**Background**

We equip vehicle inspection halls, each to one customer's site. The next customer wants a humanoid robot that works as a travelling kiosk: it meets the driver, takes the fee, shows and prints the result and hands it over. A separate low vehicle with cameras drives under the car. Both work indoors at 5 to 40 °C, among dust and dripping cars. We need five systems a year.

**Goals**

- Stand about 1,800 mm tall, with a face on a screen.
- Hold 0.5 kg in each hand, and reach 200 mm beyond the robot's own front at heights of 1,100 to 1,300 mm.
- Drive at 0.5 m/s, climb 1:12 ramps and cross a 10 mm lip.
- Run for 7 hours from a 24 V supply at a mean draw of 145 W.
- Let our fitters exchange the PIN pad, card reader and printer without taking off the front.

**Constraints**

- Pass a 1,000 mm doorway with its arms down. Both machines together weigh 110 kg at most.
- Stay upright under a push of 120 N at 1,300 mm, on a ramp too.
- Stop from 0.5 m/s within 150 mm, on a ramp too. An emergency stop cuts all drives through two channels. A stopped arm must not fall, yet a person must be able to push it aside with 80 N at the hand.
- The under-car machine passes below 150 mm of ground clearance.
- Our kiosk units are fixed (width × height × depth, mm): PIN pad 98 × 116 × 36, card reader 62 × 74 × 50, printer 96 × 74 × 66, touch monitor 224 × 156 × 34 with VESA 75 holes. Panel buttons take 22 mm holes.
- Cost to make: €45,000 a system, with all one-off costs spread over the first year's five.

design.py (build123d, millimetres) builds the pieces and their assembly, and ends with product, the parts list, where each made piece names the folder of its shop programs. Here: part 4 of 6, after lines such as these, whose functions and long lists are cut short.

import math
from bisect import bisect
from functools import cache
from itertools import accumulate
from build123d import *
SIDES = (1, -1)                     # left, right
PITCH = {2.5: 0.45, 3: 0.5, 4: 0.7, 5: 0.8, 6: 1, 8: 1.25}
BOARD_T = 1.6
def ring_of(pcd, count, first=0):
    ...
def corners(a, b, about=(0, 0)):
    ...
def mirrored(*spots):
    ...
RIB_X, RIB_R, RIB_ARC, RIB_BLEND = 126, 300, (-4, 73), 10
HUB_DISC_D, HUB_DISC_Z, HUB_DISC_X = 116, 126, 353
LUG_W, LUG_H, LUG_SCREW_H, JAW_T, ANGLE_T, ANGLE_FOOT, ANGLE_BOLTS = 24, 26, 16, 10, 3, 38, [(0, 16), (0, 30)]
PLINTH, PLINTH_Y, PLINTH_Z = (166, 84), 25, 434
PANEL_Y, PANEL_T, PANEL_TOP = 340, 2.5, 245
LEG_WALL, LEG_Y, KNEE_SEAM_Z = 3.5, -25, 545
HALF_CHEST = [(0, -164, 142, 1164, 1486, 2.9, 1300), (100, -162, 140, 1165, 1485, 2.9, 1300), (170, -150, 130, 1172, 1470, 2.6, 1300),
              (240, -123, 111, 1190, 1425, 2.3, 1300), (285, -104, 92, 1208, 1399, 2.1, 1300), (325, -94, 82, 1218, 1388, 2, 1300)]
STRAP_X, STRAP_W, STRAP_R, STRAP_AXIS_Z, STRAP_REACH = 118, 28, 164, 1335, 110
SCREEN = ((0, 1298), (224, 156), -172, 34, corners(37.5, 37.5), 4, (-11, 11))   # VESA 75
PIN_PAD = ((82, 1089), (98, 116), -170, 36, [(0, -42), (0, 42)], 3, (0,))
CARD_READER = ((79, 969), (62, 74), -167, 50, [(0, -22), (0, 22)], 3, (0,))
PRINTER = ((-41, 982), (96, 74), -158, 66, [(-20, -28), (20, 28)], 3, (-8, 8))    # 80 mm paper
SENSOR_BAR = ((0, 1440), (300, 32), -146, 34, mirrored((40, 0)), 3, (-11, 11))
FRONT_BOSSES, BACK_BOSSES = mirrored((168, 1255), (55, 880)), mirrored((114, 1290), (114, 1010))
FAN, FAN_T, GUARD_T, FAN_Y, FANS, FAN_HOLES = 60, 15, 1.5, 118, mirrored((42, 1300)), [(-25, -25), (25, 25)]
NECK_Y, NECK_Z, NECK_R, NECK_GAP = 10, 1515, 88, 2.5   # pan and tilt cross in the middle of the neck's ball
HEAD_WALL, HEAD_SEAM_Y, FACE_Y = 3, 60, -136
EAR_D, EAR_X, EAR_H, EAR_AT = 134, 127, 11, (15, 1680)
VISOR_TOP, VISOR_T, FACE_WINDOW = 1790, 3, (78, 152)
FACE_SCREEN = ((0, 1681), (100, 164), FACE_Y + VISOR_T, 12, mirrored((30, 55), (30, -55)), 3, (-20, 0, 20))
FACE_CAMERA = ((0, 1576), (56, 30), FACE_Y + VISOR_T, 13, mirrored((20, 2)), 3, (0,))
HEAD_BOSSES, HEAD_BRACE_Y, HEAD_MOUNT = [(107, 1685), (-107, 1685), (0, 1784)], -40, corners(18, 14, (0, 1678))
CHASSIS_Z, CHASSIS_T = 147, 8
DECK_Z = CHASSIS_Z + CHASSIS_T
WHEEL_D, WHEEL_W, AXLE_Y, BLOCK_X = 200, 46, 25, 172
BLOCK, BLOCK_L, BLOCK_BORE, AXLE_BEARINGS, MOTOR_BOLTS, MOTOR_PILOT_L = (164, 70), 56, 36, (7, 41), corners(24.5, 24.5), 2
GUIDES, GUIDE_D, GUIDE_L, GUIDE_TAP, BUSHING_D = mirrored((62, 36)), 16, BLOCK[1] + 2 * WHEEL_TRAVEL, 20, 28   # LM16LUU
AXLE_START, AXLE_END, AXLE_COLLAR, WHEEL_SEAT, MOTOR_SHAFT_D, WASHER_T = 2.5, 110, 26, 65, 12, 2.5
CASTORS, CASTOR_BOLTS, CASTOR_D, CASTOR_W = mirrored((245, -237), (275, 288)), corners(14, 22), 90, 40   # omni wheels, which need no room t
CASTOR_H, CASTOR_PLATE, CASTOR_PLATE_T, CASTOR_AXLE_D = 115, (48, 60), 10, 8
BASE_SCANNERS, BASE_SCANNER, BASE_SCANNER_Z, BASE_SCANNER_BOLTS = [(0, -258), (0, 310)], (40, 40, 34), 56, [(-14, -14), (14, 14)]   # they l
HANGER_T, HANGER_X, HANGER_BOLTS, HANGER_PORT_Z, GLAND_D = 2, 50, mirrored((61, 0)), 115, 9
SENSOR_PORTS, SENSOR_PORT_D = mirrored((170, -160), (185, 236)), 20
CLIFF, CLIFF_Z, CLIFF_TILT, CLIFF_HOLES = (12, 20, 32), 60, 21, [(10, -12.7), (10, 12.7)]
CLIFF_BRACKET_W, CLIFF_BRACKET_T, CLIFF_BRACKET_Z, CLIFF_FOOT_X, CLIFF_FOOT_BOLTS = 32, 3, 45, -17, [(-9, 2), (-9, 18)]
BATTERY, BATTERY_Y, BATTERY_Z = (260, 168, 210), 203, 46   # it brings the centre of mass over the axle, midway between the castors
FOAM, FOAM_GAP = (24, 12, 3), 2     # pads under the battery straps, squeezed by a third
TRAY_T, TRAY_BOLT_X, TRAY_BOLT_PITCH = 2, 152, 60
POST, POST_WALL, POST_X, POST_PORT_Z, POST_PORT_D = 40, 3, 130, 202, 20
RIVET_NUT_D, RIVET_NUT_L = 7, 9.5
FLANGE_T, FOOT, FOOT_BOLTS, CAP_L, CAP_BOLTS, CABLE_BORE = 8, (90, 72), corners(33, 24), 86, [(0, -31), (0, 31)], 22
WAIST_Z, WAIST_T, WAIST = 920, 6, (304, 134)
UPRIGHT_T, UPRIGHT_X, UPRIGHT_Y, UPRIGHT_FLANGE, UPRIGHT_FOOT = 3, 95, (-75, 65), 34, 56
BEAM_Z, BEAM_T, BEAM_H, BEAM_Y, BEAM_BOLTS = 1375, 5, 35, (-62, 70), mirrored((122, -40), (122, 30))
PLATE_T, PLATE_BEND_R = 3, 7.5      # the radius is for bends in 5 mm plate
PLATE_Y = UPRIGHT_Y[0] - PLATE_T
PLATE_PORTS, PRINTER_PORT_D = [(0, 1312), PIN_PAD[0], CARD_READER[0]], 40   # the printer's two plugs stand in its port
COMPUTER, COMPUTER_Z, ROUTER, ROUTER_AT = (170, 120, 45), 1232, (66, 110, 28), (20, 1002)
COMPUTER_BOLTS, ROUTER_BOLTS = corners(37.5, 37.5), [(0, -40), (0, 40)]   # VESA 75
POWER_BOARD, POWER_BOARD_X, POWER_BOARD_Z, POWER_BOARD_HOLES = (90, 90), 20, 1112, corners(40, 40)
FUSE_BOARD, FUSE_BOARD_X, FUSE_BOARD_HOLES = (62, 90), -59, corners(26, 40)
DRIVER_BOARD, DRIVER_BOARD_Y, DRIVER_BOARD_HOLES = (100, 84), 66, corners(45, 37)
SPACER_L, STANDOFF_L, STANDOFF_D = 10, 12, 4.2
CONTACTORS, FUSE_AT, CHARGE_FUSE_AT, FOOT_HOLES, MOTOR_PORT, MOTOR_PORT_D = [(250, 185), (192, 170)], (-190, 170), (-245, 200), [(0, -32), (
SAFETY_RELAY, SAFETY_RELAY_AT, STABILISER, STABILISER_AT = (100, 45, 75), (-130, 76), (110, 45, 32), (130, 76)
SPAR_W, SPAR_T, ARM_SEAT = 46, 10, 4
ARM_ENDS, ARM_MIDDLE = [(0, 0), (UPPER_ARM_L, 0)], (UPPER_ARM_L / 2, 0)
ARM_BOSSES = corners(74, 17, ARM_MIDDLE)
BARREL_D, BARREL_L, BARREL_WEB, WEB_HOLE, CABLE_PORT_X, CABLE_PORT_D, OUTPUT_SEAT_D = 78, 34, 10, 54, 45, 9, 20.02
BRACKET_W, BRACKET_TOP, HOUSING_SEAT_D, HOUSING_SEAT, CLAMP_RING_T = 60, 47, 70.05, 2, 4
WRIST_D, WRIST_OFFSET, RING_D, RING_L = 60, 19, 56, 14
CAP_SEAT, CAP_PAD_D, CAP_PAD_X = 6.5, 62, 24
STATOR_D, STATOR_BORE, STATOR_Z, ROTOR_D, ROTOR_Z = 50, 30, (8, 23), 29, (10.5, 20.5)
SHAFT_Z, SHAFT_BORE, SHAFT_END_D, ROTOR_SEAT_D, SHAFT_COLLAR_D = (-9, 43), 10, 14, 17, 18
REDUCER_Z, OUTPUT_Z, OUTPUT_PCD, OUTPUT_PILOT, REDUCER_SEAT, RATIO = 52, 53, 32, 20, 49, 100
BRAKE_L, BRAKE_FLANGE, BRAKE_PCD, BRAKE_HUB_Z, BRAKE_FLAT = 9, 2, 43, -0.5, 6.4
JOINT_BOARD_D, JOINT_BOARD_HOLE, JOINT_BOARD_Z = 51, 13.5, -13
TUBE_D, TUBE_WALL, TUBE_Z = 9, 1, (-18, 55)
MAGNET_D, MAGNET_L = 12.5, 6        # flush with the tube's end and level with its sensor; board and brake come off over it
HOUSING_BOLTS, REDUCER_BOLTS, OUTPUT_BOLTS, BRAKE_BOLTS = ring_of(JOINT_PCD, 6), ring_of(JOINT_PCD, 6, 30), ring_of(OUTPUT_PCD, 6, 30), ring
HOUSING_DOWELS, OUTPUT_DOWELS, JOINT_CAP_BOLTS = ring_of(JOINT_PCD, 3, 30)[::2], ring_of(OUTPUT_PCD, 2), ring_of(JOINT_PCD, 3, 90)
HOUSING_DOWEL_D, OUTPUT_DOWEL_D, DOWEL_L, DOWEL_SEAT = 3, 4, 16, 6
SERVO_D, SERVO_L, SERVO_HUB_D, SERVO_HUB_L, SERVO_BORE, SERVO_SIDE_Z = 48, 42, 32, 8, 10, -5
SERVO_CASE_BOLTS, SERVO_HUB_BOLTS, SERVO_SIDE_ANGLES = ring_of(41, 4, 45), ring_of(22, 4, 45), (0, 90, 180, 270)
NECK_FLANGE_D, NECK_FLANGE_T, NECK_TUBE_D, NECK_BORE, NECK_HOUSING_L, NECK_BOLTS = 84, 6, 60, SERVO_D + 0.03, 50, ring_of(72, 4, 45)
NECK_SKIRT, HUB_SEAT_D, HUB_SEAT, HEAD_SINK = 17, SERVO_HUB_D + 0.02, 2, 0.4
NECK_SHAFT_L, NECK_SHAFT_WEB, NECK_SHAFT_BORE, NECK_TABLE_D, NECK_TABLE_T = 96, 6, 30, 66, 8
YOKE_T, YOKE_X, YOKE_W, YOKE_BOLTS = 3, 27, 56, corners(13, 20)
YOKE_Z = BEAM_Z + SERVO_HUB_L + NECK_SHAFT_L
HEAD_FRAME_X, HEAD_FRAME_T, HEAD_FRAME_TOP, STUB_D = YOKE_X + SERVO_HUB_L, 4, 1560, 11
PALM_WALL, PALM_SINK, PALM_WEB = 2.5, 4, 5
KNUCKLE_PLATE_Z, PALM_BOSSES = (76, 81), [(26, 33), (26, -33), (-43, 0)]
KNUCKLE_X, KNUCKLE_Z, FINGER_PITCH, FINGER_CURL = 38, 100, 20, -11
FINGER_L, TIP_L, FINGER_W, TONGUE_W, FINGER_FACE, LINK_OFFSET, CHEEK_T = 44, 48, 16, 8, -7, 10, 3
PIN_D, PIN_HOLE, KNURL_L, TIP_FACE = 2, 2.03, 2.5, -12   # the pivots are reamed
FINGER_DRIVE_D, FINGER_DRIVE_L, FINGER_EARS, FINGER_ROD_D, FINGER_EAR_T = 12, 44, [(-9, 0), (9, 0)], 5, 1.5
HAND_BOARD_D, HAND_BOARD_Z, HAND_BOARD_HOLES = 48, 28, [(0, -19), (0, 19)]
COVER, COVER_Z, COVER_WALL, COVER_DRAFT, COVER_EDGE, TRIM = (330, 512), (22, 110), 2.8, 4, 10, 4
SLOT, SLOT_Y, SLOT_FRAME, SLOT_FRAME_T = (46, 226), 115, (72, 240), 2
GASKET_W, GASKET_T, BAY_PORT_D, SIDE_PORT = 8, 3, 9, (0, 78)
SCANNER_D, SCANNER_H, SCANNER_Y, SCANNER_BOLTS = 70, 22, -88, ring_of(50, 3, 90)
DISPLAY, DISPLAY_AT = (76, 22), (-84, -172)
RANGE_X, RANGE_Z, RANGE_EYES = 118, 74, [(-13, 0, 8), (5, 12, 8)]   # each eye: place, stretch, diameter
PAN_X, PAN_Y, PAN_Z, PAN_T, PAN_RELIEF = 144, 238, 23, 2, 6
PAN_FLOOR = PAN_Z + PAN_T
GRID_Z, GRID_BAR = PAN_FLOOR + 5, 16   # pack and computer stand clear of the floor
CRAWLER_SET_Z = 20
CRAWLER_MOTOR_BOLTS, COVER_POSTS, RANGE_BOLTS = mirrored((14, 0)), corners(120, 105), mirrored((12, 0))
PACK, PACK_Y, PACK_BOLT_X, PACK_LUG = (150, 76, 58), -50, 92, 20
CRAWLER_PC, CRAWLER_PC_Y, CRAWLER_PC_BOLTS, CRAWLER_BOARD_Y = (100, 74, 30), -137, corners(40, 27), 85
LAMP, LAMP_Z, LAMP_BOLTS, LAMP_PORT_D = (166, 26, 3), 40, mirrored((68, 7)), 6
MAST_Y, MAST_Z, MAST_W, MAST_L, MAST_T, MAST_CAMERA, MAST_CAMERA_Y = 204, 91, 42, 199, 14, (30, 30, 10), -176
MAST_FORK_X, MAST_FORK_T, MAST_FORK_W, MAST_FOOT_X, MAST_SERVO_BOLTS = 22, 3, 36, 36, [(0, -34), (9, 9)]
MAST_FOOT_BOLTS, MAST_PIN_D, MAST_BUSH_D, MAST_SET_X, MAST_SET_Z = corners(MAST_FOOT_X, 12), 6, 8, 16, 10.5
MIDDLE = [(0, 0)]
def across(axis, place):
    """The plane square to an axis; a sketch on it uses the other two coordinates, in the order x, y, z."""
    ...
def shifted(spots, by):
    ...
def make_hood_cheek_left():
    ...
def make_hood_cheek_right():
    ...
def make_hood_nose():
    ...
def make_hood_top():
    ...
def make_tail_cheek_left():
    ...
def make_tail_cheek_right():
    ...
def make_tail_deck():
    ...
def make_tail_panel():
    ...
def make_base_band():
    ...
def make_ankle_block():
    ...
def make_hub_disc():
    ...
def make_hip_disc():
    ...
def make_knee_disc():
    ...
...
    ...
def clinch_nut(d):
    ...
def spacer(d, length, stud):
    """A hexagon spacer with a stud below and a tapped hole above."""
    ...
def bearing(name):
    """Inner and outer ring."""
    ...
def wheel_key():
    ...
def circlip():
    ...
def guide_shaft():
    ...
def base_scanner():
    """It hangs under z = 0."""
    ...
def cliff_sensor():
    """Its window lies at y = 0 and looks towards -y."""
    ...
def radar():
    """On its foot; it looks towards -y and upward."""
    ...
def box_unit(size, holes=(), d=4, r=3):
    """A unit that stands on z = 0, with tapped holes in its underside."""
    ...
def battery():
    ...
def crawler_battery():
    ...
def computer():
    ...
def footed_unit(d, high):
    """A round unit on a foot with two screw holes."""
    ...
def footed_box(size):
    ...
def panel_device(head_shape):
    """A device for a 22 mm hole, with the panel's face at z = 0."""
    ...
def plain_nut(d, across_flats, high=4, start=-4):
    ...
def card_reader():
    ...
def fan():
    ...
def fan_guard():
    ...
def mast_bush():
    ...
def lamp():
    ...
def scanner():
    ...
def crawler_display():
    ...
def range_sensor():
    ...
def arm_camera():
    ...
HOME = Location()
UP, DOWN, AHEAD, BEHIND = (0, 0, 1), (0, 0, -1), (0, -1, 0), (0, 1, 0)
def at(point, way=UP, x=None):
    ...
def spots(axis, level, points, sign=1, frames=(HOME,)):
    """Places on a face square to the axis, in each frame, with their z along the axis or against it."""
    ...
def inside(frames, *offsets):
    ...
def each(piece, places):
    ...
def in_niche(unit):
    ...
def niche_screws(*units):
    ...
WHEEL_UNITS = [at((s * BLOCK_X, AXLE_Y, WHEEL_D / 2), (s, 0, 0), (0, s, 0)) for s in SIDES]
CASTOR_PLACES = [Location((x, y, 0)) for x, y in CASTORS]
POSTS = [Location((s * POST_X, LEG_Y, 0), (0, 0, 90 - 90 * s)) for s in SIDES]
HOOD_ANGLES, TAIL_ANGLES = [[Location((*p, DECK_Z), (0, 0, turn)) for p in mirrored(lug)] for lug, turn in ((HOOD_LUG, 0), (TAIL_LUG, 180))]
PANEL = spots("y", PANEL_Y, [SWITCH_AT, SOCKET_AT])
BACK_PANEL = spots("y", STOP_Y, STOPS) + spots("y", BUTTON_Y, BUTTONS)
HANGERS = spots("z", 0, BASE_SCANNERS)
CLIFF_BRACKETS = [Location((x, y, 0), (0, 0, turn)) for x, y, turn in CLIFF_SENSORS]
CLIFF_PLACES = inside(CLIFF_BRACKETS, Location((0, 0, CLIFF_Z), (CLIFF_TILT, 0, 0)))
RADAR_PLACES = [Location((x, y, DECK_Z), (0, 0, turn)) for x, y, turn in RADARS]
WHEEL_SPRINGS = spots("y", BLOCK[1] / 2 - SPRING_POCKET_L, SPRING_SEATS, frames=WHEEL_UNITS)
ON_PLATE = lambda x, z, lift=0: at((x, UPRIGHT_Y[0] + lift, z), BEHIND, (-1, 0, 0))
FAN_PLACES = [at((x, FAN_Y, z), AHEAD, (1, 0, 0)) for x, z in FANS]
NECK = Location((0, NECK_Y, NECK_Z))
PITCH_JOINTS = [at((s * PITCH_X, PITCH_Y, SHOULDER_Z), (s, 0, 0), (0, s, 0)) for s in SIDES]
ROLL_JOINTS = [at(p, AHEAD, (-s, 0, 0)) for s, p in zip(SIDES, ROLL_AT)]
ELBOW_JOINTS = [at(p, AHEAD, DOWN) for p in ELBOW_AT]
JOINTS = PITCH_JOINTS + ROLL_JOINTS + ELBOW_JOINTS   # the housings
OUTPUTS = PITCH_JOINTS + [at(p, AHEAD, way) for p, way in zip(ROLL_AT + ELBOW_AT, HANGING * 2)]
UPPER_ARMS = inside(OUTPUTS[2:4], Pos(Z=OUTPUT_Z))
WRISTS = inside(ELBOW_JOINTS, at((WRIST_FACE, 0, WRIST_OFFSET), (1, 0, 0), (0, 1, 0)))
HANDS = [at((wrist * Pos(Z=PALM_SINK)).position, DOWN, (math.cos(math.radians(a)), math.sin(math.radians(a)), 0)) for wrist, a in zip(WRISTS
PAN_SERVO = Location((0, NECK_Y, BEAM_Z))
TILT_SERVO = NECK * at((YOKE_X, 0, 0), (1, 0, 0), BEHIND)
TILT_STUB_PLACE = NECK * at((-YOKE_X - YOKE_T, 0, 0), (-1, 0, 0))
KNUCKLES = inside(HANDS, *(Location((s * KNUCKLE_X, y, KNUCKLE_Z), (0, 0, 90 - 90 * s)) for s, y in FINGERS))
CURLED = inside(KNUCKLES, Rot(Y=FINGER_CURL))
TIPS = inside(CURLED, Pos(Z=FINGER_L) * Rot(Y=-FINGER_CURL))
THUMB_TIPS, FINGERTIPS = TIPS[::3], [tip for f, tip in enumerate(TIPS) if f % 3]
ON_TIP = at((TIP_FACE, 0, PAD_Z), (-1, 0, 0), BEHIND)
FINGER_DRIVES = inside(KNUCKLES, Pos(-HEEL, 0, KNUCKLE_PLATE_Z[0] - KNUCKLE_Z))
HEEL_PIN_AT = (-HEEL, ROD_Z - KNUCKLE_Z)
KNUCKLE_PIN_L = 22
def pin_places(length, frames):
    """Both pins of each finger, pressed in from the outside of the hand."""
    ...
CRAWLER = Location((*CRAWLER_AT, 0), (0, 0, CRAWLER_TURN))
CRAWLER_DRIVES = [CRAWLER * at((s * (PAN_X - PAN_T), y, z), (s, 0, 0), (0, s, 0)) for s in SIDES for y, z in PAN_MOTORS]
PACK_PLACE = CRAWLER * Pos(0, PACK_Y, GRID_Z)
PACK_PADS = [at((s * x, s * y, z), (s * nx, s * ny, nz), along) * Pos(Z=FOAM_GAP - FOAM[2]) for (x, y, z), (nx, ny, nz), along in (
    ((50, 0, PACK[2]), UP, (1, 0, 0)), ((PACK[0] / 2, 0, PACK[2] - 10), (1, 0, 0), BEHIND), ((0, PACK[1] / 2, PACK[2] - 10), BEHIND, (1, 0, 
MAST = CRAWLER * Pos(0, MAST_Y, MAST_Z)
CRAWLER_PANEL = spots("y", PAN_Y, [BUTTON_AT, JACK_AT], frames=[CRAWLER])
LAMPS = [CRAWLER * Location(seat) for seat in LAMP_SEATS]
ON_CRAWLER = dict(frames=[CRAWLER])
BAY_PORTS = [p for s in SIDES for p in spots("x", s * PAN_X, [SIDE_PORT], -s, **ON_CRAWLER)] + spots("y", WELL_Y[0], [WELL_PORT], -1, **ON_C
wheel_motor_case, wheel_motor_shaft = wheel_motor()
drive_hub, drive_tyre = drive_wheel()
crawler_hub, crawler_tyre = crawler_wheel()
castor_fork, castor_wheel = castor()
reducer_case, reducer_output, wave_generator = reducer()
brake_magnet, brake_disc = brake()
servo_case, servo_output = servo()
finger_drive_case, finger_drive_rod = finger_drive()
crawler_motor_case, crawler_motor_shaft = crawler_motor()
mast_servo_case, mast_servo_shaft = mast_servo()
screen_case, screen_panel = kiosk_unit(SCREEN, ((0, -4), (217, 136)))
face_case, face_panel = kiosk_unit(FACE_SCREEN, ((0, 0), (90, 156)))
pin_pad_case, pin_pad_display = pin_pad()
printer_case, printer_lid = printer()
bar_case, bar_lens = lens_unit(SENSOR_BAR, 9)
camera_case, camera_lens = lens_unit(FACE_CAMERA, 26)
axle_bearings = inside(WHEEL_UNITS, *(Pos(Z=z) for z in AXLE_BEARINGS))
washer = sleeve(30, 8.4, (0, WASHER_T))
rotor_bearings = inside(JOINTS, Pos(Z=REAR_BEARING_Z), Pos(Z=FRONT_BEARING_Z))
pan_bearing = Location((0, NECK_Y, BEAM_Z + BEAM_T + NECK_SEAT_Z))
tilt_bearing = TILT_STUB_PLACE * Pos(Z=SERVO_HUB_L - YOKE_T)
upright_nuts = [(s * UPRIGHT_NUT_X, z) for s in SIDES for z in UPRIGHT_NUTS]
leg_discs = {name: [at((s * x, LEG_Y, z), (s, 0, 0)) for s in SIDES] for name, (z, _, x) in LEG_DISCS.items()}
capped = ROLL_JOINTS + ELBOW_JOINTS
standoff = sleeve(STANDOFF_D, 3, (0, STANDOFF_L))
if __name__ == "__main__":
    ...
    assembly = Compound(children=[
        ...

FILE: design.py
        *each(guide_shaft(), spots("z", CHASSIS_Z, GUIDE_SCREWS, -1)),  # Guide shaft
        *each(washer, spots("z", CHASSIS_Z - GUIDE_L, GUIDE_SCREWS, -1)),  # Guide washer
        *each(cap_screw(8, 20), spots("z", DECK_Z, GUIDE_SCREWS) + spots("z", CHASSIS_Z - GUIDE_L - WASHER_T, GUIDE_SCREWS, -1)),  # Guide screw
        *each(make_wheel_spring(), WHEEL_SPRINGS),  # Wheel spring
        *each(bearing("6004")[0], axle_bearings),  # Axle bearing inner
        *each(bearing("6004")[1], axle_bearings),  # Axle bearing outer
        *each(make_axle(), WHEEL_UNITS),  # Axle
        *each(make_axle_spacer(), WHEEL_UNITS),  # Axle spacer
        *each(make_bearing_ring(), WHEEL_UNITS),  # Bearing ring
        *each(circlip(), inside(WHEEL_UNITS, Pos(Z=CIRCLIP_Z))),  # Circlip
        *each(wheel_motor_case, WHEEL_UNITS),  # Wheel motor
        *each(wheel_motor_shaft, WHEEL_UNITS),  # Wheel motor shaft
        *each(cap_screw(5, 16), spots("z", -8, MOTOR_BOLTS, -1, WHEEL_UNITS)),  # Wheel motor screw
        *each(wheel_key(), WHEEL_UNITS),  # Key
        *each(drive_hub, WHEEL_UNITS),  # Drive wheel
        *each(drive_tyre, WHEEL_UNITS),  # Drive tyre
        *each(washer, inside(WHEEL_UNITS, Pos(Z=WHEEL_SEAT + WHEEL_W))),  # Wheel washer
        *each(cap_screw(8, 20), inside(WHEEL_UNITS, Pos(Z=WHEEL_SEAT + WHEEL_W + WASHER_T))),  # Wheel screw
        *each(make_castor_riser(), CASTOR_PLACES),  # Castor riser
        *each(castor_fork, CASTOR_PLACES),  # Castor fork
        *each(castor_wheel, inside(CASTOR_PLACES, at((0, 0, CASTOR_D / 2), (1, 0, 0), DOWN))),  # Castor wheel
        *each(cap_screw(6, 50), spots("z", DECK_Z, CASTOR_SCREWS)),  # Castor screw
        *each(make_scanner_hanger(), HANGERS),  # Scanner hanger
        *each(cap_screw(5, 10), spots("z", CHASSIS_Z - HANGER_T, HANGER_SCREWS, -1)),  # Hanger screw
        *each(base_scanner(), inside(HANGERS, Pos(Z=BASE_SCANNER_Z))),  # Base scanner
        *each(cap_screw(3, 8), spots("z", BASE_SCANNER_Z + HANGER_T, BASE_SCANNER_BOLTS, frames=HANGERS)),  # Base scanner screw
        *each(grommet(SENSOR_PORT_D, HANGER_T), spots("x", -HANGER_X - HANGER_T / 2, [(0, HANGER_PORT_Z)], frames=HANGERS)),  # Scanner grommet
        *each(grommet(SENSOR_PORT_D, CHASSIS_T), spots("z", CHASSIS_Z, SENSOR_PORTS)),  # Sensor grommet
        *each(make_cliff_bracket(), CLIFF_BRACKETS),  # Cliff bracket
        *each(cap_screw(4, 10), spots("z", CHASSIS_Z - CLIFF_BRACKET_T, CLIFF_SCREWS, -1)),  # Cliff bracket screw
        *each(cliff_sensor(), CLIFF_PLACES),  # Cliff sensor
        *each(cap_screw(3, 12), spots("x", CLIFF[0] / 2 + CLIFF_BRACKET_T, CLIFF_HOLES, frames=CLIFF_PLACES)),  # Cliff sensor screw
        *each(radar(), RADAR_PLACES),  # Radar sensor
        *each(cap_screw(4, 12), spots("z", DECK_Z + 4, RADAR_SCREWS)),  # Radar screw
        HOME * make_battery_tray(),  # Battery tray-1
        *each(cap_screw(6, 10), spots("z", DECK_Z + TRAY_T, TRAY_SCREWS)),  # Tray screw
        Location((0, BATTERY_Y, BATTERY_Z)) * battery(),  # Battery-1
        *each(box_unit(FOAM, r=1), [Location((x, y, BATTERY_Z + BATTERY[2] + FOAM_GAP - FOAM[2])) for x, y in corners(100, 10, (0, BATTERY_Y))]),  # Battery pad
        HOME * make_battery_strap(),  # Battery strap-1
        *each(cap_screw(6, 12), spots("z", DECK_Z + 2 * TRAY_T, STRAP_SCREWS)),  # Strap screw
        *each(footed_unit(44, 52), spots("z", DECK_Z, CONTACTORS)),  # Contactor
        Location((*SAFETY_RELAY_AT, DECK_Z)) * footed_box(SAFETY_RELAY),  # Safety relay-1
        Location((*STABILISER_AT, DECK_Z)) * footed_box(STABILISER),  # Voltage stabiliser-1
        Location((*FUSE_AT, DECK_Z)) * footed_unit(36, 26),  # Main fuse-1
        Location((*CHARGE_FUSE_AT, DECK_Z)) * footed_unit(30, 14),  # Charge fuse-1
        *each(cap_screw(4, 12), spots("z", DECK_Z + 4, POWER_SCREWS)),  # Power part screw
        *each(spacer(3, SPACER_L, 6), spots("z", DECK_Z, DRIVER_SPACERS)),  # Board spacer
        *each(standoff, spots("y", PLATE_Y, POWER_SPACERS)),  # Standoff
        *each(make_driver_board(), [Location((0, DRIVER_BOARD_Y, DECK_Z + SPACER_L)), CRAWLER * Pos(0, CRAWLER_BOARD_Y, PAN_FLOOR + SPACER_L)]),  # Driver board
        *each(cap_screw(3, 6), spots("z", DECK_Z + SPACER_L + BOARD_T, DRIVER_SPACERS)),  # Board screw
        *each(cap_screw(3, 6), spots("y", PLATE_Y + STANDOFF_L + BOARD_T, POWER_SPACERS)),  # Board screw

        *each(make_post_foot(), inside(POSTS, Pos(Z=DECK_Z))),  # Post foot
        *each(make_leg_post(), POSTS),  # Leg post
        *each(make_post_cap(), inside(POSTS, Pos(Z=POST_Z[1]))),  # Post cap
        *each(grommet(POST_PORT_D, POST_WALL), spots("y", LEG_Y + POST / 2 - POST_WALL, mirrored((POST_X, POST_PORT_Z)))),  # Post grommet
        *each(cap_screw(8, 16), spots("z", POST_Z[0], FOOT_SCREWS)),  # Foot screw

        HOME * make_hood_cheek_left(),  # Hood cheek left-1
        HOME * make_hood_cheek_right(),  # Hood cheek right-1
        HOME * make_hood_nose(),  # Hood nose-1
        HOME * make_hood_top(),  # Hood top-1
        *each(make_base_band(), [Location((s * RIB_X, 0, 0)) for s in SIDES]),  # Base band
        HOME * make_tail_cheek_left(),  # Tail cheek left-1
        HOME * make_tail_cheek_right(),  # Tail cheek right-1
        HOME * make_tail_deck(),  # Tail deck-1
        HOME * make_tail_panel(),  # Tail panel-1
        *each(make_hub_disc(), [at((s * HUB_DISC_X, AXLE_Y, HUB_DISC_Z), (s, 0, 0)) for s in SIDES]),  # Hub disc
        Location((0, PLINTH_Y, 0)) * make_ankle_block(),  # Ankle block-1
        *each(panel_device([(29, 0), (29, 6), (22, 8), (22, 16), (40, 16), (40, 22), (30, 27), (0, 28)]), BACK_PANEL[:2]),  # Stop button
        *each(panel_device([(29, 0), (29, 6), (22, 6), (22, 5), (0, 5)]), BACK_PANEL[2:]),  # Push button
        PANEL[0] * panel_device([(29, 0), (29, 6), (22, 7), (20, 20), (0, 20)]),  # Main switch-1
        *each(panel_device([(26, 0), (26, 3), (16, 3), (16, -12), (0, -12)]), [PANEL[1], CRAWLER_PANEL[1]]),  # Charging socket
        *each(plain_nut(22, 27), inside(PANEL + BACK_PANEL, Pos(Z=-PANEL_T)) + inside(CRAWLER_PANEL, Pos(Z=-PAN_T))),  # Panel nut
        *each(make_cover_angle(), HOOD_ANGLES + TAIL_ANGLES),  # Cover angle
        *each(cap_screw(5, 10), spots("z", DECK_Z + ANGLE_T, ANGLE_SCREWS)),  # Angle screw
        *each(insert(5, 8), spots("y", 0, [(0, LUG_SCREW_H)], frames=HOOD_ANGLES)),  # Hood insert
        *each(cap_screw(5, 10), spots("y", ANGLE_T, [(0, LUG_SCREW_H)], frames=HOOD_ANGLES)),  # Hood screw
        *each(clinch_nut(5), spots("y", ANGLE_T, [(0, LUG_SCREW_H)], frames=TAIL_ANGLES)),  # Tail nut
        *each(cap_screw(5, 12), spots("y", -6, [(0, LUG_SCREW_H)], -1, TAIL_ANGLES)),  # Tail screw

        HOME * make_shin_left(),  # Shin left-1
        HOME * make_shin_right(),  # Shin right-1
        HOME * make_thigh_left(),  # Thigh left-1
        HOME * make_thigh_right(),  # Thigh right-1
        *each(sleeve(RIVET_NUT_D, 5, (-RIVET_NUT_L, 0)), spots("x", POST / 2, LEG_BOLTS, frames=POSTS)),  # Leg nut
        *each(cap_screw(5, 16), spots("x", POST / 2 + 7, LEG_BOLTS, frames=POSTS)),  # Leg screw
        *each(make_hip_disc(), leg_discs["hip"]),  # Hip disc
        *each(make_knee_disc(), leg_discs["knee"]),  # Knee disc
        *each(make_ankle_disc(), leg_discs["ankle"]),  # Ankle disc

        Location((0, 0, WAIST_Z)) * make_waist_plate(),  # Waist plate-1
        HOME * make_upright_left(),  # Upright left-1
        HOME * make_upright_right(),  # Upright right-1
        *each(clinch_nut(5), spots("y", UPRIGHT_Y[0] + UPRIGHT_T, upright_nuts)),  # Front nut
        *each(clinch_nut(5), spots("y", UPRIGHT_Y[1] - UPRIGHT_T, upright_nuts, -1)),  # Back nut
        *each(clinch_nut(6), spots("z", BEAM_Z - UPRIGHT_T, BEAM_BOLTS, -1)),  # Beam nut
        *each(make_waist_clamp(), inside(POSTS, Pos(Z=WAIST_Z + WAIST_T + UPRIGHT_T))),  # Waist clamp
        *each(cap_screw(8, 25), spots("z", WAIST_Z + WAIST_T + UPRIGHT_T + FLANGE_T, CAP_SCREWS)),  # Waist screw
        *each(grommet(CABLE_BORE, 2 * FLANGE_T + WAIST_T + UPRIGHT_T), inside(POSTS, Pos(Z=POST_Z[1]))),  # Waist grommet
        at((0, UPRIGHT_Y[0], 0), AHEAD, (1, 0, 0)) * make_electronics_plate(),  # Electronics plate-1
        *each(grommet(CABLE_BORE, PLATE_T), spots("y", PLATE_Y, PLATE_PORTS)),  # Plate grommet
        *each(grommet(PRINTER_PORT_D, PLATE_T), spots("y", PLATE_Y, [PRINTER[0]])),  # Printer grommet
        *each(cap_screw(5, 10), spots("y", PLATE_Y, upright_nuts, -1)),  # Plate screw
        ON_PLATE(0, COMPUTER_Z) * computer(),  # Computer-1
        ON_PLATE(*ROUTER_AT) * box_unit(ROUTER, ROUTER_BOLTS),  # Router-1
        *each(button_screw(4, 10), spots("y", PLATE_Y, shifted(COMPUTER_BOLTS, (0, COMPUTER_Z)) + shifted(ROUTER_BOLTS, ROUTER_AT), -1)),  # Computer screw
        ON_PLATE(POWER_BOARD_X, POWER_BOARD_Z, STANDOFF_L - PLATE_T) * make_power_board(),  # Power board-1
        ON_PLATE(FUSE_BOARD_X, POWER_BOARD_Z, STANDOFF_L - PLATE_T) * make_fuse_board(),  # Fuse board-1
        HOME * make_shoulder_beam(),  # Shoulder beam-1
        *each(cap_screw(6, 12), spots("z", BEAM_Z + BEAM_T, BEAM_BOLTS)),  # Beam screw
        *each(make_shoulder_mount(), PITCH_JOINTS),  # Shoulder mount
        *each(cap_screw(6, 16), spots("z", BEAM_Z + BEAM_T, MOUNT_SCREWS)),  # Mount screw

        HOME * make_belly_front(),  # Belly front-1
        HOME * make_belly_back(),  # Belly back-1
        HOME * make_chest_front(),  # Chest front-1
        HOME * make_chest_back(),  # Chest back-1
        HOME * make_shoulder_front_left(),  # Shoulder front left-1
        HOME * make_shoulder_front_right(),  # Shoulder front right-1
        HOME * make_shoulder_back_left(),  # Shoulder back left-1
        HOME * make_shoulder_back_right(),  # Shoulder back right-1
        *each(make_shoulder_cuff(), [HOME, Pos(Y=sum(HALF_CHEST[3][1:3])) * Rot(Z=180)]),  # Shoulder cuff
        *each(make_pelvis_panel(), [HOME, Rot(Z=180)]),  # Pelvis panel
        *each(make_collar_strap(), [Location((s * STRAP_X, 0, STRAP_AXIS_Z), (0, 0, a)) for a in (0, 180) for s in SIDES]),  # Collar strap
        *each(insert(5, 8), spots("y", PLATE_Y, FRONT_BOSSES)),  # Torso insert
        *each(cap_screw(5, 10), spots("y", UPRIGHT_Y[0], FRONT_BOSSES)),  # Front screw
        *each(cap_screw(5, 12), spots("y", UPRIGHT_Y[1] + 6, BACK_BOSSES)),  # Back screw
        in_niche(SCREEN) * screen_case,  # Chest screen-1
        in_niche(SCREEN) * screen_panel,  # Chest screen panel-1
        *each(cap_screw(4, 10), niche_screws(SCREEN)),  # Screen screw
        in_niche(PIN_PAD) * pin_pad_case,  # PIN pad-1
        in_niche(PIN_PAD) * pin_pad_display,  # PIN pad display-1
        in_niche(CARD_READER) * card_reader(),  # Card reader-1
        in_niche(PRINTER) * printer_case,  # Printer-1
        in_niche(PRINTER) * printer_lid,  # Printer lid-1
        in_niche(SENSOR_BAR) * bar_case,  # Sensor bar-1
        in_niche(SENSOR_BAR) * bar_lens,  # Sensor bar lens-1
        *each(cap_screw(3, 10), niche_screws(PIN_PAD, CARD_READER, PRINTER, SENSOR_BAR)),  # Kiosk screw
        *each(fan(), FAN_PLACES),  # Fan
        *each(fan_guard(), FAN_PLACES),  # Fan guard
        *each(tapping_screw(3.5, 25), spots("y", FAN_Y - FAN_T - GUARD_T, [p for middle in FANS for p in shifted(FAN_HOLES, middle)], -1)),  # Fan screw

        *each(servo_case, WRISTS + [PAN_SERVO, TILT_SERVO]),  # Servo
        *each(servo_output, inside(HANDS, Pos(Z=-PALM_SINK)) + [PAN_SERVO, TILT_SERVO]),  # Servo output
        *each(countersunk_screw(3, 12), [PAN_SERVO * Rot(Z=a) * at((NECK_TUBE_D / 2 - HEAD_SINK, 0, SERVO_SIDE_Z), (1, 0, 0)) for a in SERVO_SIDE_ANGLES]),  # Pan servo screw
        Location((0, NECK_Y, BEAM_Z + BEAM_T)) * make_neck_housing(),  # Neck housing-1
        *each(cap_screw(4, 12), spots("z", BEAM_T + NECK_FLANGE_T, NECK_BOLTS, frames=[PAN_SERVO])),  # Neck housing screw
        pan_bearing * bearing("6808")[0],  # Pan bearing inner-1
        pan_bearing * bearing("6808")[1],  # Pan bearing outer-1
        PAN_SERVO * Pos(Z=SERVO_HUB_L) * make_neck_shaft(),  # Neck shaft-1
        *each(cap_screw(3, 12), spots("z", SERVO_HUB_L + NECK_SHAFT_WEB, SERVO_HUB_BOLTS, frames=[PAN_SERVO])),  # Neck shaft screw
        NECK * make_neck_yoke(),  # Neck yoke-1
        NECK * at((-YOKE_X, 0, 0), (1, 0, 0)) * clinch_nut(4),  # Yoke nut-1
        *each(cap_screw(4, 10), spots("z", YOKE_Z + YOKE_T, shifted(YOKE_BOLTS, (0, NECK_Y)))),  # Yoke screw
        *each(cap_screw(3, 10), spots("z", YOKE_T, SERVO_CASE_BOLTS, frames=[TILT_SERVO])),  # Tilt servo screw
        NECK * make_head_frame(),  # Head frame-1
        *each(cap_screw(3, 10), spots("z", SERVO_HUB_L + HEAD_FRAME_T, SERVO_HUB_BOLTS, frames=[TILT_SERVO])),  # Head frame screw
        TILT_STUB_PLACE * make_tilt_stub(),  # Tilt stub-1
        tilt_bearing * bearing("688")[0],  # Tilt bearing inner-1
        tilt_bearing * bearing("688")[1],  # Tilt bearing outer-1
        tilt_bearing * Pos(Z=5) * sleeve(9, 4.3, (0, 0.8)),  # Tilt washer-1
        tilt_bearing * Pos(Z=5.8) * cap_screw(4, 16),  # Tilt screw-1
        HOME * make_head_front(),  # Head front-1
        HOME * make_head_back(),  # Head back-1
        *each(insert(4, 6), spots("y", HEAD_BRACE_Y, HEAD_MOUNT)),  # Brace insert
        *each(cap_screw(4, 10), spots("y", HEAD_BRACE_Y + HEAD_FRAME_T, HEAD_MOUNT)),  # Brace screw
        *each(insert(3, 6), spots("y", HEAD_SEAM_Y, HEAD_BOSSES)),  # Head insert
        *each(cap_screw(3, 12), spots("y", HEAD_SEAM_Y + 6, HEAD_BOSSES)),  # Head screw
        in_niche(FACE_SCREEN) * face_case,  # Face screen-1
        in_niche(FACE_SCREEN) * face_panel,  # Face screen panel-1

        in_niche(FACE_CAMERA) * camera_case,  # Face camera-1
        in_niche(FACE_CAMERA) * camera_lens,  # Face camera lens-1
        *each(cap_screw(3, 10), niche_screws(FACE_SCREEN, FACE_CAMERA)),  # Face screw
        at((0, FACE_Y + VISOR_T, 0), AHEAD, (1, 0, 0)) * make_visor(),  # Visor-1
        *each(make_ear_pod(), [at((s * EAR_X, *EAR_AT), (s, 0, 0)) for s in SIDES]),  # Ear pod

        *each(make_joint_housing(), JOINTS),  # Joint housing
        *each(sleeve(STATOR_D, STATOR_BORE, STATOR_Z), JOINTS),  # Stator
        *each(sleeve(ROTOR_D, ROTOR_SEAT_D, ROTOR_Z), JOINTS),  # Rotor
        *each(make_rotor_shaft(), JOINTS),  # Rotor shaft
        *each(bearing("6802")[0], rotor_bearings),  # Rotor bearing inner
        *each(bearing("6802")[1], rotor_bearings),  # Rotor bearing outer
        *each(make_joint_shield(), JOINTS),  # Joint shield
        *each(reducer_case, JOINTS),  # Circular spline
        *each(reducer_output, OUTPUTS),  # Flexspline
        *each(wave_generator, JOINTS),  # Wave generator
        *each(cap_screw(3, 30), spots("z", REDUCER_SEAT, REDUCER_BOLTS, frames=JOINTS)),  # Reducer screw
        *each(make_cable_tube(), OUTPUTS),  # Cable tube
        *each(brake_magnet, JOINTS),  # Brake
        *each(brake_disc, JOINTS),  # Brake disc
        *each(spacer(2.5, -JOINT_BOARD_Z - BRAKE_FLANGE, 8), spots("z", -BRAKE_FLANGE, BRAKE_BOLTS, -1, JOINTS)),  # Joint spacer
        *each(make_joint_board(), inside(JOINTS, at((0, 0, JOINT_BOARD_Z), DOWN, (-1, 0, 0)))),  # Joint board
        *each(cap_screw(2.5, 6), spots("z", JOINT_BOARD_Z - BOARD_T, BRAKE_BOLTS, -1, JOINTS)),  # Joint board screw
        *each(sleeve(MAGNET_D, TUBE_D + 0.05, (TUBE_Z[0], TUBE_Z[0] + MAGNET_L)), OUTPUTS),  # Output encoder ring
        *each(dowel(HOUSING_DOWEL_D, DOWEL_L), spots("z", DOWEL_SEAT, HOUSING_DOWELS, -1, JOINTS)),  # Housing dowel
        *each(dowel(OUTPUT_DOWEL_D, DOWEL_L), spots("z", OUTPUT_Z - DOWEL_SEAT, OUTPUT_DOWELS, frames=OUTPUTS)),  # Output dowel
        *each(cap_screw(3, 16), spots("z", -BARREL_WEB, HOUSING_BOLTS, -1, PITCH_JOINTS)),  # Pitch housing screw
        *each(make_clamp_ring(), inside(capped, Pos(Z=CLAMP_RING_Z))),  # Clamp ring
        *each(cap_screw(3, 20), spots("z", CLAMP_RING_Z, HOUSING_BOLTS, -1, capped)),  # Housing screw
        *each(make_joint_cap(), capped),  # Joint cap
        *each(cap_screw(3, 10), spots("z", CLAMP_RING_Z - CAP_SEAT, JOINT_CAP_BOLTS, -1, capped)),  # Cap screw
        *each(cap_screw(4, 16), spots("z", OUTPUT_Z + SPAR_T, OUTPUT_BOLTS, frames=OUTPUTS)),  # Output screw

        *each(make_shoulder_bracket(), ROLL_JOINTS),  # Shoulder bracket
        *each(grommet(CABLE_PORT_D, BARREL_WEB + HOUSING_SEAT), inside(ROLL_JOINTS, Pos(CABLE_PORT_X, 0, -BARREL_WEB))),  # Shoulder grommet
        *each(make_shoulder_sleeve(), ROLL_JOINTS),  # Shoulder sleeve
        *each(make_arm_spar(), UPPER_ARMS),  # Arm spar
        *each(make_upper_arm(), UPPER_ARMS),  # Upper arm
        *each(make_upper_arm_cover(), UPPER_ARMS),  # Upper arm cover
        *each(insert(3, 6), spots("z", SPAR_T, ARM_BOSSES, -1, UPPER_ARMS)),  # Arm insert
        *each(cap_screw(3, 20), spots("z", -ARM_SEAT, ARM_BOSSES, -1, UPPER_ARMS)),  # Arm screw
        *each(cap_screw(3, 12), spots("z", -ARM_SEAT, [ARM_MIDDLE], -1, UPPER_ARMS)),  # Spar screw
        *each(make_forearm(), ELBOW_JOINTS),  # Forearm
        *each(countersunk_screw(3, 10), inside(WRISTS, *(Rot(Z=a) * at((RING_D / 2 - HEAD_SINK, 0, SERVO_SIDE_Z), (1, 0, 0)) for a in SERVO_SIDE_ANGLES))),  # Wrist screw
        *each(make_wrist_ring(), HANDS),  # Wrist ring
        *each(make_palm(), HANDS),  # Palm
        *each(cap_screw(3, 12), spots("z", PALM_SINK + PALM_WEB, SERVO_HUB_BOLTS, frames=HANDS)),  # Palm screw
        *each(make_knuckle_plate(), HANDS),  # Knuckle plate
        *each(tapping_screw(2.9, 13), spots("z", KNUCKLE_PLATE_Z[1], PALM_BOSSES, frames=HANDS)),  # Knuckle plate screw
        *each(make_hand_board(), inside(HANDS, at((0, 0, HAND_BOARD_Z + BOARD_T), DOWN, (1, 0, 0)))),  # Hand board
        *each(tapping_screw(2.2, 6.5), spots("z", HAND_BOARD_Z, HAND_BOARD_HOLES, -1, HANDS)),  # Hand board screw
        *each(finger_drive_case, FINGER_DRIVES),  # Finger servo
        *each(finger_drive_rod, FINGER_DRIVES),  # Finger servo rod
        *each(tapping_screw(2.2, 6.5), spots("z", -FINGER_EAR_T, FINGER_EARS, -1, FINGER_DRIVES)),  # Finger servo screw
        *each(make_finger(), CURLED),  # Finger
        *each(make_finger_link(), inside(KNUCKLES, Pos(X=LINK_OFFSET) * Rot(Y=FINGER_CURL))),  # Finger link
        *each(make_fingertip(), FINGERTIPS),  # Fingertip
        *each(make_thumb_tip(), THUMB_TIPS),  # Thumb tip
        *each(make_finger_pad(), inside(CURLED, at((FINGER_FACE, 0, 20), (-1, 0, 0), BEHIND))),  # Finger pad
        *each(make_finger_pad(), inside(FINGERTIPS, ON_TIP)),  # Finger pad
        *each(make_thumb_pad(), inside(THUMB_TIPS, ON_TIP)),  # Thumb pad
        *each(knurled_pin(KNUCKLE_PIN_L), pin_places(KNUCKLE_PIN_L, KNUCKLES)),  # Knuckle pin
        *each(knurled_pin(FINGER_W), pin_places(FINGER_W, TIPS)),  # Tip pin
        *each(dowel(PIN_D, KNUCKLE_PIN_L), spots("y", -KNUCKLE_PIN_L / 2, [HEEL_PIN_AT], frames=KNUCKLES)),  # Heel pin

        CRAWLER * make_crawler_pan(),  # Crawler pan-1
        *each(clinch_nut(4), spots("z", PAN_Z, mirrored((PACK_BOLT_X, PACK_Y)) + shifted(MAST_FOOT_BOLTS, (0, MAST_Y)), -1, **ON_CRAWLER)),  # Pan nut
        *each(crawler_motor_case, CRAWLER_DRIVES),  # Crawler motor
        *each(crawler_motor_shaft, CRAWLER_DRIVES),  # Crawler motor shaft
        *each(button_screw(3, 6), spots("z", PAN_T, CRAWLER_MOTOR_BOLTS, frames=CRAWLER_DRIVES)),  # Crawler motor screw
        *each(crawler_hub, CRAWLER_DRIVES),  # Crawler wheel
        *each(crawler_tyre, CRAWLER_DRIVES),  # Crawler tyre
        *each(set_screw(4, 6), spots("y", -8.5, [(0, CRAWLER_SET_Z)], -1, CRAWLER_DRIVES)),  # Crawler set screw
        PACK_PLACE * crawler_battery(),  # Crawler battery-1
        *each(box_unit(FOAM, r=1), inside([PACK_PLACE], *PACK_PADS)),  # Pack pad
        CRAWLER * make_pack_strap(),  # Pack strap-1
        CRAWLER * make_gutter(),  # Gutter-1
        CRAWLER * make_bay_grid(),  # Bay grid-1
        CRAWLER * Pos(Z=CEILING_Z - GASKET_T) * make_bay_gasket(),  # Bay gasket-1
        *each(grommet(BAY_PORT_D, PAN_T), BAY_PORTS),  # Bay grommet
        *each(cap_screw(4, 6), spots("z", PAN_FLOOR + PAN_T, mirrored((PACK_BOLT_X, PACK_Y)), **ON_CRAWLER)),  # Pan screw
        *each(cap_screw(4, 8), spots("z", PAN_FLOOR + MAST_FORK_T, shifted(MAST_FOOT_BOLTS, (0, MAST_Y)), **ON_CRAWLER)),  # Mast screw
        CRAWLER * Pos(0, CRAWLER_PC_Y, GRID_Z) * box_unit(CRAWLER_PC, CRAWLER_PC_BOLTS),  # Crawler computer-1
        *each(button_screw(4, 12), spots("z", PAN_Z, shifted(CRAWLER_PC_BOLTS, (0, CRAWLER_PC_Y)), -1, **ON_CRAWLER)),  # Crawler computer screw
        *each(standoff, spots("z", PAN_Z, CRAWLER_SPACERS, **ON_CRAWLER)),  # Standoff
        *each(cap_screw(3, 6), spots("z", PAN_FLOOR + SPACER_L + BOARD_T, CRAWLER_SPACERS, **ON_CRAWLER)),  # Board screw
        CRAWLER_PANEL[0] * panel_device([(26, 0), (26, 2), (18, 3), (0, 3)]),  # Power button-1
        *each(range_sensor(), [CRAWLER * Pos(s * RANGE_X, -PAN_Y, RANGE_Z) for s in SIDES]),  # Range sensor
        *each(cap_screw(3, 6), spots("y", PAN_T - PAN_Y, [p for s in SIDES for p in shifted(RANGE_BOLTS, (s * RANGE_X, RANGE_Z - 14))], **ON_CRAWLER)),  # Range sensor screw
        *each(lamp(), LAMPS),  # Lamp strip
        *each(button_screw(3, 10), spots("z", LAMP[2], LAMP_BOLTS, frames=LAMPS)),  # Lamp screw
        *each(plain_nut(3, 5.5, 2.4, 0), spots("z", -COVER_WALL, LAMP_BOLTS, -1, LAMPS)),  # Lamp nut
        *each(make_mast_bracket(), [MAST, MAST * Rot(Z=180)]),  # Mast bracket
        MAST * at((-MAST_FORK_X, 0, 0), (-1, 0, 0)) * mast_bush(),  # Mast bush-1
        MAST * make_camera_arm(),  # Camera arm-1
        MAST * Pos(0, MAST_CAMERA_Y, MAST_TOP - MAST_CAMERA[2]) * arm_camera(),  # Arm camera-1
        MAST * at((12 - MAST_W / 2, 0, 0), (-1, 0, 0)) * dowel(MAST_PIN_D, 18),  # Mast pin-1
        MAST * Pos(X=MAST_FORK_X + MAST_FORK_T) * mast_servo_case,  # Mast servo-1
        MAST * Pos(X=MAST_FORK_X + MAST_FORK_T) * mast_servo_shaft,  # Mast servo shaft-1
        *each(cap_screw(2.5, 6), spots("x", MAST_FORK_X + MAST_FORK_T + 3, MAST_SERVO_BOLTS, frames=[MAST])),  # Mast servo screw
        MAST * Pos(MAST_SET_X, 0, MAST_SET_Z) * insert(3, 6),  # Mast insert-1
        MAST * Pos(MAST_SET_X, 0, MAST_SET_Z) * set_screw(3, 8),  # Mast set screw-1
        CRAWLER * make_crawler_cover(),  # Crawler cover-1
        CRAWLER * Pos(0, SLOT_Y, COVER_Z[1]) * make_slot_frame(),  # Slot frame-1
        CRAWLER * Pos(0, SCANNER_Y, COVER_Z[1]) * scanner(),  # Laser scanner-1
        *each(cap_screw(3, 8), spots("z", CEILING_Z, shifted(SCANNER_BOLTS, (0, SCANNER_Y)), -1, **ON_CRAWLER)),  # Scanner screw
        CRAWLER * Pos(*DISPLAY_AT, CEILING_Z) * crawler_display(),  # Crawler display-1
        CRAWLER * Pos(*DISPLAY_AT, COVER_Z[1]) * make_display_bezel(),  # Display bezel-1
        *each(make_range_bezel(), [CRAWLER * Location(seat) for seat in RANGE_SEATS]),  # Range bezel
        *each(make_cover_post(), spots("z", 0, COVER_POSTS, **ON_CRAWLER)),  # Cover post
        *each(insert(4, 6), spots("z", PAN_FLOOR, COVER_POSTS, -1, **ON_CRAWLER)),  # Post insert
        *each(button_screw(4, 8), spots("z", PAN_Z, COVER_POSTS, -1, **ON_CRAWLER)),  # Cover screw
    ])

    # ------------------------------------------------------------ pieces

    WHITE, BLUE, GREY = "#f4f5f7 paint", "#1d1f7a paint", "#9a9da0 plastic"

    def made(material, finish, *names):
        return {name: {"folder": name.lower().replace(" ", "_"), "material": material, "finish": finish} for name in names}

    def standard(size, *names):
        return {name: {"bought": size} for name in names}

    def unit(bought, **parts):
        """A bought unit; each part has its name, grams, finish and threads."""
        return {name.replace("_", " "): {"bought": bought, "grams": grams, "finish": finish, **({"threads": more[0]} if more else {})}
                for name, (grams, finish, *more) in parts.items()}

    def threads(d, axis, span, points=MIDDLE, male=False):
        return [{"male": male, "d": d, "pitch": PITCH.get(d, 1), **{end: list(across(axis, level).from_local_coords(p)) for end, level in zip(("from", "to"), span)}} for p in points]

    def from_behind(kiosk):
        return threads(kiosk[5], "y", (kiosk[3], kiosk[3] - 8), kiosk[4])

    def spacer_threads(d, length, stud):
        return threads(d, "z", (0, -stud), male=True) + threads(d, "z", (length, length - 6))

    panel_thread = threads(22, "z", (0, -14), male=True)
    servo_side_threads = [{"male": False, "d": 3, "pitch": 0.5, "from": [*mouth, SERVO_SIDE_Z], "to": [*floor, SERVO_SIDE_Z]}
                          for mouth, floor in zip(ring_of(SERVO_D, 4), ring_of(SERVO_D - 14.6, 4))]
    # Every screw in a metal thread is set with medium threadlocker. Bought units have the envelope and mounting of their kind, not of one maker
    pieces = {
        **made("mild steel S235", "black paint", "Chassis", "Battery tray", "Battery strap", "Leg post", "Post foot", "Post cap", "Waist clamp"),
        **made("steel C45", "blackened steel", "Axle", "Rotor shaft"),
        **made("stainless steel 304", "stainless steel", "Cable tube"),
        **made("aluminium 6061-T6", "aluminium", "Bearing block", "Neck housing", "Neck shaft", "Tilt stub", "Joint housing", "Joint shield", "Waist plate",
               "Castor riser", "Axle spacer", "Bearing ring", "Shoulder mount", "Shoulder bracket", "Arm spar"),
        **made("spring steel", "steel", "Wheel spring"),
        **made("aluminium 5052-H32", "aluminium", "Upright left", "Upright right", "Electronics plate", "Shoulder beam", "Scanner hanger", "Neck yoke", "Head frame",
               "Cover angle", "Cliff bracket", "Clamp ring", "Crawler pan", "Bay grid", "Pack strap", "Mast bracket"),
        **made("PA12", WHITE, "Hood cheek left", "Hood cheek right", "Hood nose", "Hood top", "Tail cheek left", "Tail cheek right", "Tail deck", "Tail panel", "Shin left", "Shin right",
               "Thigh left", "Thigh right", "Belly front", "Belly back", "Chest front", "Chest back", "Shoulder front left", "Shoulder front right", "Shoulder back left",
               "Shoulder back right", "Head front", "Head back", "Shoulder sleeve", "Joint cap", "Upper arm", "Upper arm cover", "Forearm", "Slot frame", "Display bezel", "Range bezel"),
        **made("PA12", BLUE, "Base band", "Ankle block", "Pelvis panel", "Collar strap", "Ear pod"),
        **made("PA12", "#1b1b20 paint", "Palm", "Camera arm"),
        **made("PA12", GREY, "Knuckle plate", "Finger", "Finger link", "Fingertip", "Thumb tip", "Wrist ring", "Cover post", "Gutter"),
        **made("acrylic", "#1d1f7a plastic", "Hub disc", "Hip disc", "Knee disc", "Ankle disc"),
        **made("acrylic", "#141418 plastic", "Visor"),
        **made("rubber", "black rubber", "Finger pad", "Thumb pad"),
        **made("rubber EPDM", "#f4f5f7 rubber", "Shoulder cuff"),
        **made("foam", "black rubber", "Bay gasket"),
        **made("ABS", "#f4f5f7 plastic", "Crawler cover"),
        **made("FR4", "green plastic", "Joint board", "Driver board", "Power board", "Fuse board", "Hand board"),

        **unit("frameless brushless motor 50 x 08 with Hall sensors, 24 V, 0.16 Nm/A, 0.25 Nm rated, 0.4 Nm peak at 2.5 A", Stator=(100, "copper"), Rotor=(30, "steel")),
        **unit("strain wave reducer, size 17, 100:1, with sealed crossed roller output bearing, 16 Nm rated, 37 Nm peak", Circular_spline=(290, "steel"),
               Flexspline=(120, "steel", threads(4, "z", (OUTPUT_Z, SHAFT_Z[1] + 1.5), OUTPUT_BOLTS)), Wave_generator=(60, "steel")),
        **unit("spring-applied brake 24 V 5 W, 0.15 Nm", Brake=(45, "blackened steel"), Brake_disc=(10, "steel")),
        **unit("diametral magnet ring 12.5 x 9 x 6 for an off-axis encoder", Output_encoder_ring=(2.6, "dark grey plastic")),
        **unit("hollow servo actuator 48 x 50, 24 V 25 W, 250:1, 4 Nm rated, 12-bit absolute encoder, CAN",
               Servo=(190, "black plastic", threads(3, "z", (0, -9), SERVO_CASE_BOLTS) + servo_side_threads),
               Servo_output=(45, "steel", threads(3, "z", (SERVO_HUB_L, SERVO_HUB_L - 9), SERVO_HUB_BOLTS))),
        **unit("micro linear servo 8 V 4 W, 20 mm stroke, 50 N, self-locking lead screw", Finger_servo=(18, "black plastic"), Finger_servo_rod=(5, "steel")),
        **unit("planetary gear motor 24 V 100 W, 50:1, with keyed 12 mm shaft, encoder and spring-applied brake of 8 Nm at the shaft", Wheel_motor=(1900, "blackened steel"), Wheel_motor_shaft=(42, "steel")),
        **unit("gear motor 24 V 15 W, 20:1, with encoder", Crawler_motor=(260, "steel", threads(3, "z", (0, -6), CRAWLER_MOTOR_BOLTS)), Crawler_motor_shaft=(9, "steel")),
        **unit("waterproof bus servo 12 V 6 W, 1.5 Nm", Mast_servo=(40, "black plastic"), Mast_servo_shaft=(4, "steel")),
        **unit("rigid castor with a double-row omni wheel 90 x 40, 115 high, 50 kg",
               Castor_fork=(370, "zinc steel", threads(6, "z", (CASTOR_H, CASTOR_H - CASTOR_PLATE_T), CASTOR_BOLTS)), Castor_wheel=(210, "dark grey rubber")),
        **unit("drive wheel 200 x 46, rubber tyre on an aluminium hub, 20 mm keyed bore", Drive_wheel=(850, "aluminium"), Drive_tyre=(650, "black rubber")),
        **unit("long linear ball bushing LM16LUU, 16 x 28 x 70", Guide_bushing=(145, "steel")),
        **unit("hardened and ground linear shaft 16 x 94, both ends tapped M8",
               Guide_shaft=(135, "steel", threads(8, "z", (0, GUIDE_TAP)) + threads(8, "z", (GUIDE_L, GUIDE_L - GUIDE_TAP)))),
        **unit("robot wheel 90 x 32, rubber tyre on an aluminium hub, 6 mm bore", Crawler_wheel=(90, "aluminium", threads(4, "y", (-9, -3), [(0, CRAWLER_SET_Z)])),
               Crawler_tyre=(85, "black rubber")),
        **unit("ball bearing 6808-2RS, 40 x 52 x 7", Pan_bearing_inner=(11, "steel"), Pan_bearing_outer=(22, "steel")),
        **unit("parallel key DIN 6885 A 6 x 6 x 32", Key=(8.5, "steel")),
        **unit("knurled hinge pin 2 x 16, stainless steel", Tip_pin=(0.4, "stainless steel")),
        **unit("knurled hinge pin 2 x 22, stainless steel", Knuckle_pin=(0.55, "stainless steel")),
        **unit("rubber membrane grommet for a 9 hole, 2 grip", Bay_grommet=(0.4, "black rubber")),
        **unit("rubber grommet for a 9 hole, 12 grip", Shoulder_grommet=(0.8, "black rubber")),
        **unit("rubber grommet for a 20 hole, 3 grip", Post_grommet=(1.3, "black rubber")),
        **unit("rubber grommet for a 20 hole, 2 grip", Scanner_grommet=(1.2, "black rubber")),
        **unit("rubber grommet for a 20 hole, 8 grip", Sensor_grommet=(1.8, "black rubber")),
        **unit("rubber grommet for a 22 hole, 3 grip", Plate_grommet=(1.5, "black rubber")),
        **unit("rubber sleeve grommet for a 22 hole, 25 grip", Waist_grommet=(4, "black rubber")),
        **unit("rubber grommet for a 30 hole, 8 grip", Chassis_grommet=(3.2, "black rubber")),
        **unit("rubber grommet for a 40 hole, 3 grip", Printer_grommet=(3.7, "black rubber")),
        **unit("flanged plastic bush 6 x 8 x 4", Mast_bush=(0.2, "dark grey plastic")),
        **unit("blind rivet nut M5, flush head, steel", Leg_nut=(1.5, "zinc steel", threads(5, "z", (0, -RIVET_NUT_L)))),   # its set bulge is left out
        **unit("washer 8.4 x 30 x 2.5", Wheel_washer=(13, "zinc steel")),
        **unit("stop washer 8.4 x 30 x 2.5", Guide_washer=(13, "zinc steel")),
        **{name: {"bought": "self-adhesive EPDM foam pad 24 x 12 x 3", "material": "foam", "finish": "black rubber", "grams": 0.2} for name in ("Battery pad", "Pack pad")},
        "Circlip": {"bought": "circlip DIN 471 20 x 1.2", "material": "spring steel", "finish": "blackened steel", "grams": 1.4},
        **unit("LiFePO4 battery 24 V 50 Ah with protection board, thermistor and charge gauge on CAN", Battery=(11500, "dark grey plastic")),
        **unit("lithium-ion battery 7S3P, 25.2 V 7.8 Ah, with protection board, thermistor, charge gauge on CAN and 15 A fuse", Crawler_battery=(1100, "blue plastic")),
        **unit("sealed contactor 24 V coil, 60 A, with coil suppressor and mirror contact", Contactor=(190, "black plastic")),
        **unit("configurable two-channel safety relay 24 V 4 W, 20 inputs, three contacts, monitored reset, contactor feedback and CAN", Safety_relay=(260, "yellow plastic")),
        **unit("potted buck-boost converter, 18 to 36 V in, 24 V 10 A out, with 15 A input fuse", Voltage_stabiliser=(300, "aluminium")),
        **unit("bolt-down fuse 40 A in its holder", Main_fuse=(55, "black plastic")),
        **unit("bolt-down fuse 10 A in its holder", Charge_fuse=(30, "black plastic")),
        **unit("latching emergency stop button, 22 mm, two break contacts, 24 V 10 A", Stop_button=(45, "red plastic", panel_thread)),
        **unit("push button, 22 mm, one make contact, 24 V 3 A", Push_button=(25, "blue plastic", panel_thread)),
        **unit("main switch, 22 mm, 24 V 40 A", Main_switch=(40, "black plastic", panel_thread)),
        **unit("latching power switch, 22 mm, 24 V 15 A", Power_button=(25, "stainless steel", panel_thread)),
        **unit("charging socket, 22 mm, 24 V 10 A, keyed", Charging_socket=(25, "black plastic", panel_thread)),
        **unit("panel nut M22 x 1", Panel_nut=(6, "brass", threads(22, "z", (0, -4)))),
        **unit("hexagon spacer M3 x 10, 6 mm stud", Board_spacer=(1.8, "brass", spacer_threads(3, SPACER_L, 6))),
        **unit("hexagon spacer M2.5 x 11, 8 mm stud", Joint_spacer=(1.6, "brass", spacer_threads(2.5, -JOINT_BOARD_Z - BRAKE_FLANGE, 8))),
        **unit("fanless computer 24 V 30 W with eight USB ports, Ethernet and CAN", Computer=(1300, "dark grey paint", threads(4, "z", (0, 8), COMPUTER_BOLTS))),
        **unit("Wi-Fi and 4G router 12 V 5 W", Router=(220, "black plastic", threads(4, "z", (0, 8), ROUTER_BOLTS))),
        **unit("camera computer with Wi-Fi, 24 V 10 W", Crawler_computer=(260, "dark grey paint", threads(4, "z", (0, 8), CRAWLER_PC_BOLTS))),
        **unit("touch monitor 10.1 inch, 1280 x 800, 12 V 8 W", Chest_screen=(850, "#141418 plastic", from_behind(SCREEN)), Chest_screen_panel=(130, "#9db8f5 plastic")),
        **unit("display 7 inch with USB hub, 5 V 3 W", Face_screen=(210, "#141418 plastic", from_behind(FACE_SCREEN)), Face_screen_panel=(60, "#dcecf8 plastic")),
        **unit("USB camera 1080p, 5 V 1 W", Face_camera=(28, "#9a9da0 plastic", from_behind(FACE_CAMERA)), Face_camera_lens=(6, "#141418 plastic")),
        **unit("sensor bar with depth camera, microphones and two speakers, 5 V 6 W", Sensor_bar=(380, "#1b1b20 plastic", from_behind(SENSOR_BAR)), Sensor_bar_lens=(0.8, "#555a66 plastic")),
        **unit("payment PIN pad with display, USB 5 V 2 W", PIN_pad=(520, "#55585e plastic", from_behind(PIN_PAD)), PIN_pad_display=(10, "#2c3a3a plastic")),
        **unit("card reader, USB 5 V 1 W", Card_reader=(240, "#35373c plastic", from_behind(CARD_READER))),
        **unit("panel receipt printer for 80 mm paper, 24 V 30 W", Printer=(450, "#1b1b20 plastic", from_behind(PRINTER)), Printer_lid=(12, "#e8e9eb plastic")),
        **unit("fan 60 x 15, 12 V 1 W", Fan=(30, "black plastic")),
        **unit("finger guard for a 60 fan", Fan_guard=(4, "black plastic")),
        **unit("laser scanner 360 degrees, splashproof with base gasket, USB 5 V 2 W", Laser_scanner=(130, "#1b1b20 plastic", threads(3, "z", (0, 8), SCANNER_BOLTS))),
        **unit("laser scanner 360 degrees, 40 x 40 x 34, USB 5 V 1.5 W", Base_scanner=(50, "#1b1b20 plastic", threads(3, "z", (0, -8), BASE_SCANNER_BOLTS))),
        **unit("miniature time-of-flight laser sensor 24 V 0.5 W, 5 ms, on while it sees the floor",
               Cliff_sensor=(15, "black plastic", threads(3, "x", (CLIFF[0] / 2, -CLIFF[0] / 2), CLIFF_HOLES))),
        **unit("safety radar sensor 60 GHz, 150 x 100 degrees, 24 V 1.5 W, two switching outputs", Radar_sensor=(70, "black plastic")),
        **unit("character display 16 x 2, 5 V", Crawler_display=(35, "#39478f plastic")),
        **unit("infrared range sensor 5 V", Range_sensor=(12, "#141418 plastic", threads(3, "y", (0, -5.5), shifted(RANGE_BOLTS, (0, -14))))),
        **unit("sealed twin USB camera 1080p, a 170 degree lens with four LEDs and a 70 degree lens back to back, 5 V 2.5 W", Arm_camera=(16, "#141418 plastic")),
        **unit("LED strip under an opal cover, blue, 24 V 2 W", Lamp_strip=(16, "#dfe6ff plastic")),

        **standard("BEARING 6004", "Axle bearing inner", "Axle bearing outer"),
        **standard("BEARING 6802", "Rotor bearing inner", "Rotor bearing outer"),
        **standard("BEARING 688", "Tilt bearing inner", "Tilt bearing outer"),
        **standard("ISO4762 M2.5x6", "Joint board screw", "Mast servo screw"),
        **standard("ISO4762 M3x6", "Board screw", "Range sensor screw"),
        **standard("ISO4762 M3x8", "Scanner screw", "Base scanner screw"),
        **standard("ISO4762 M3x10", "Kiosk screw", "Tilt servo screw", "Head frame screw", "Face screw", "Cap screw"),
        **standard("ISO4762 M3x12", "Neck shaft screw", "Head screw", "Spar screw", "Palm screw", "Cliff sensor screw"),
        **standard("ISO4762 M3x16", "Pitch housing screw"),
        **standard("ISO4762 M3x20", "Housing screw", "Arm screw"),
        **standard("ISO4762 M3x30", "Reducer screw"),
        **standard("ISO4762 M4x6", "Pan screw"),
        **standard("ISO4762 M4x8", "Mast screw"),
        **standard("ISO4762 M4x10", "Screen screw", "Yoke screw", "Brace screw", "Cliff bracket screw"),
        **standard("ISO4762 M4x12", "Power part screw", "Neck housing screw", "Radar screw"),
        **standard("ISO4762 M4x16", "Tilt screw", "Output screw"),
        **standard("ISO4762 M5x10", "Plate screw", "Front screw", "Angle screw", "Hood screw", "Hanger screw"),
        **standard("ISO4762 M5x12", "Back screw", "Tail screw"),
        **standard("ISO4762 M5x16", "Wheel motor screw", "Leg screw"),
        **standard("ISO4762 M6x10", "Tray screw"),
        **standard("ISO4762 M6x12", "Strap screw", "Beam screw"),
        **standard("ISO4762 M6x16", "Mount screw"),
        **standard("ISO4762 M6x50", "Castor screw"),
        **standard("ISO4762 M8x16", "Foot screw"),
        **standard("ISO4762 M8x20", "Wheel screw", "Guide screw"),
        **standard("ISO4762 M8x25", "Waist screw"),
        **standard("ISO7380 M3x6", "Crawler motor screw"),
        **standard("ISO7380 M3x10", "Lamp screw"),
        **standard("ISO7380 M4x8", "Cover screw"),
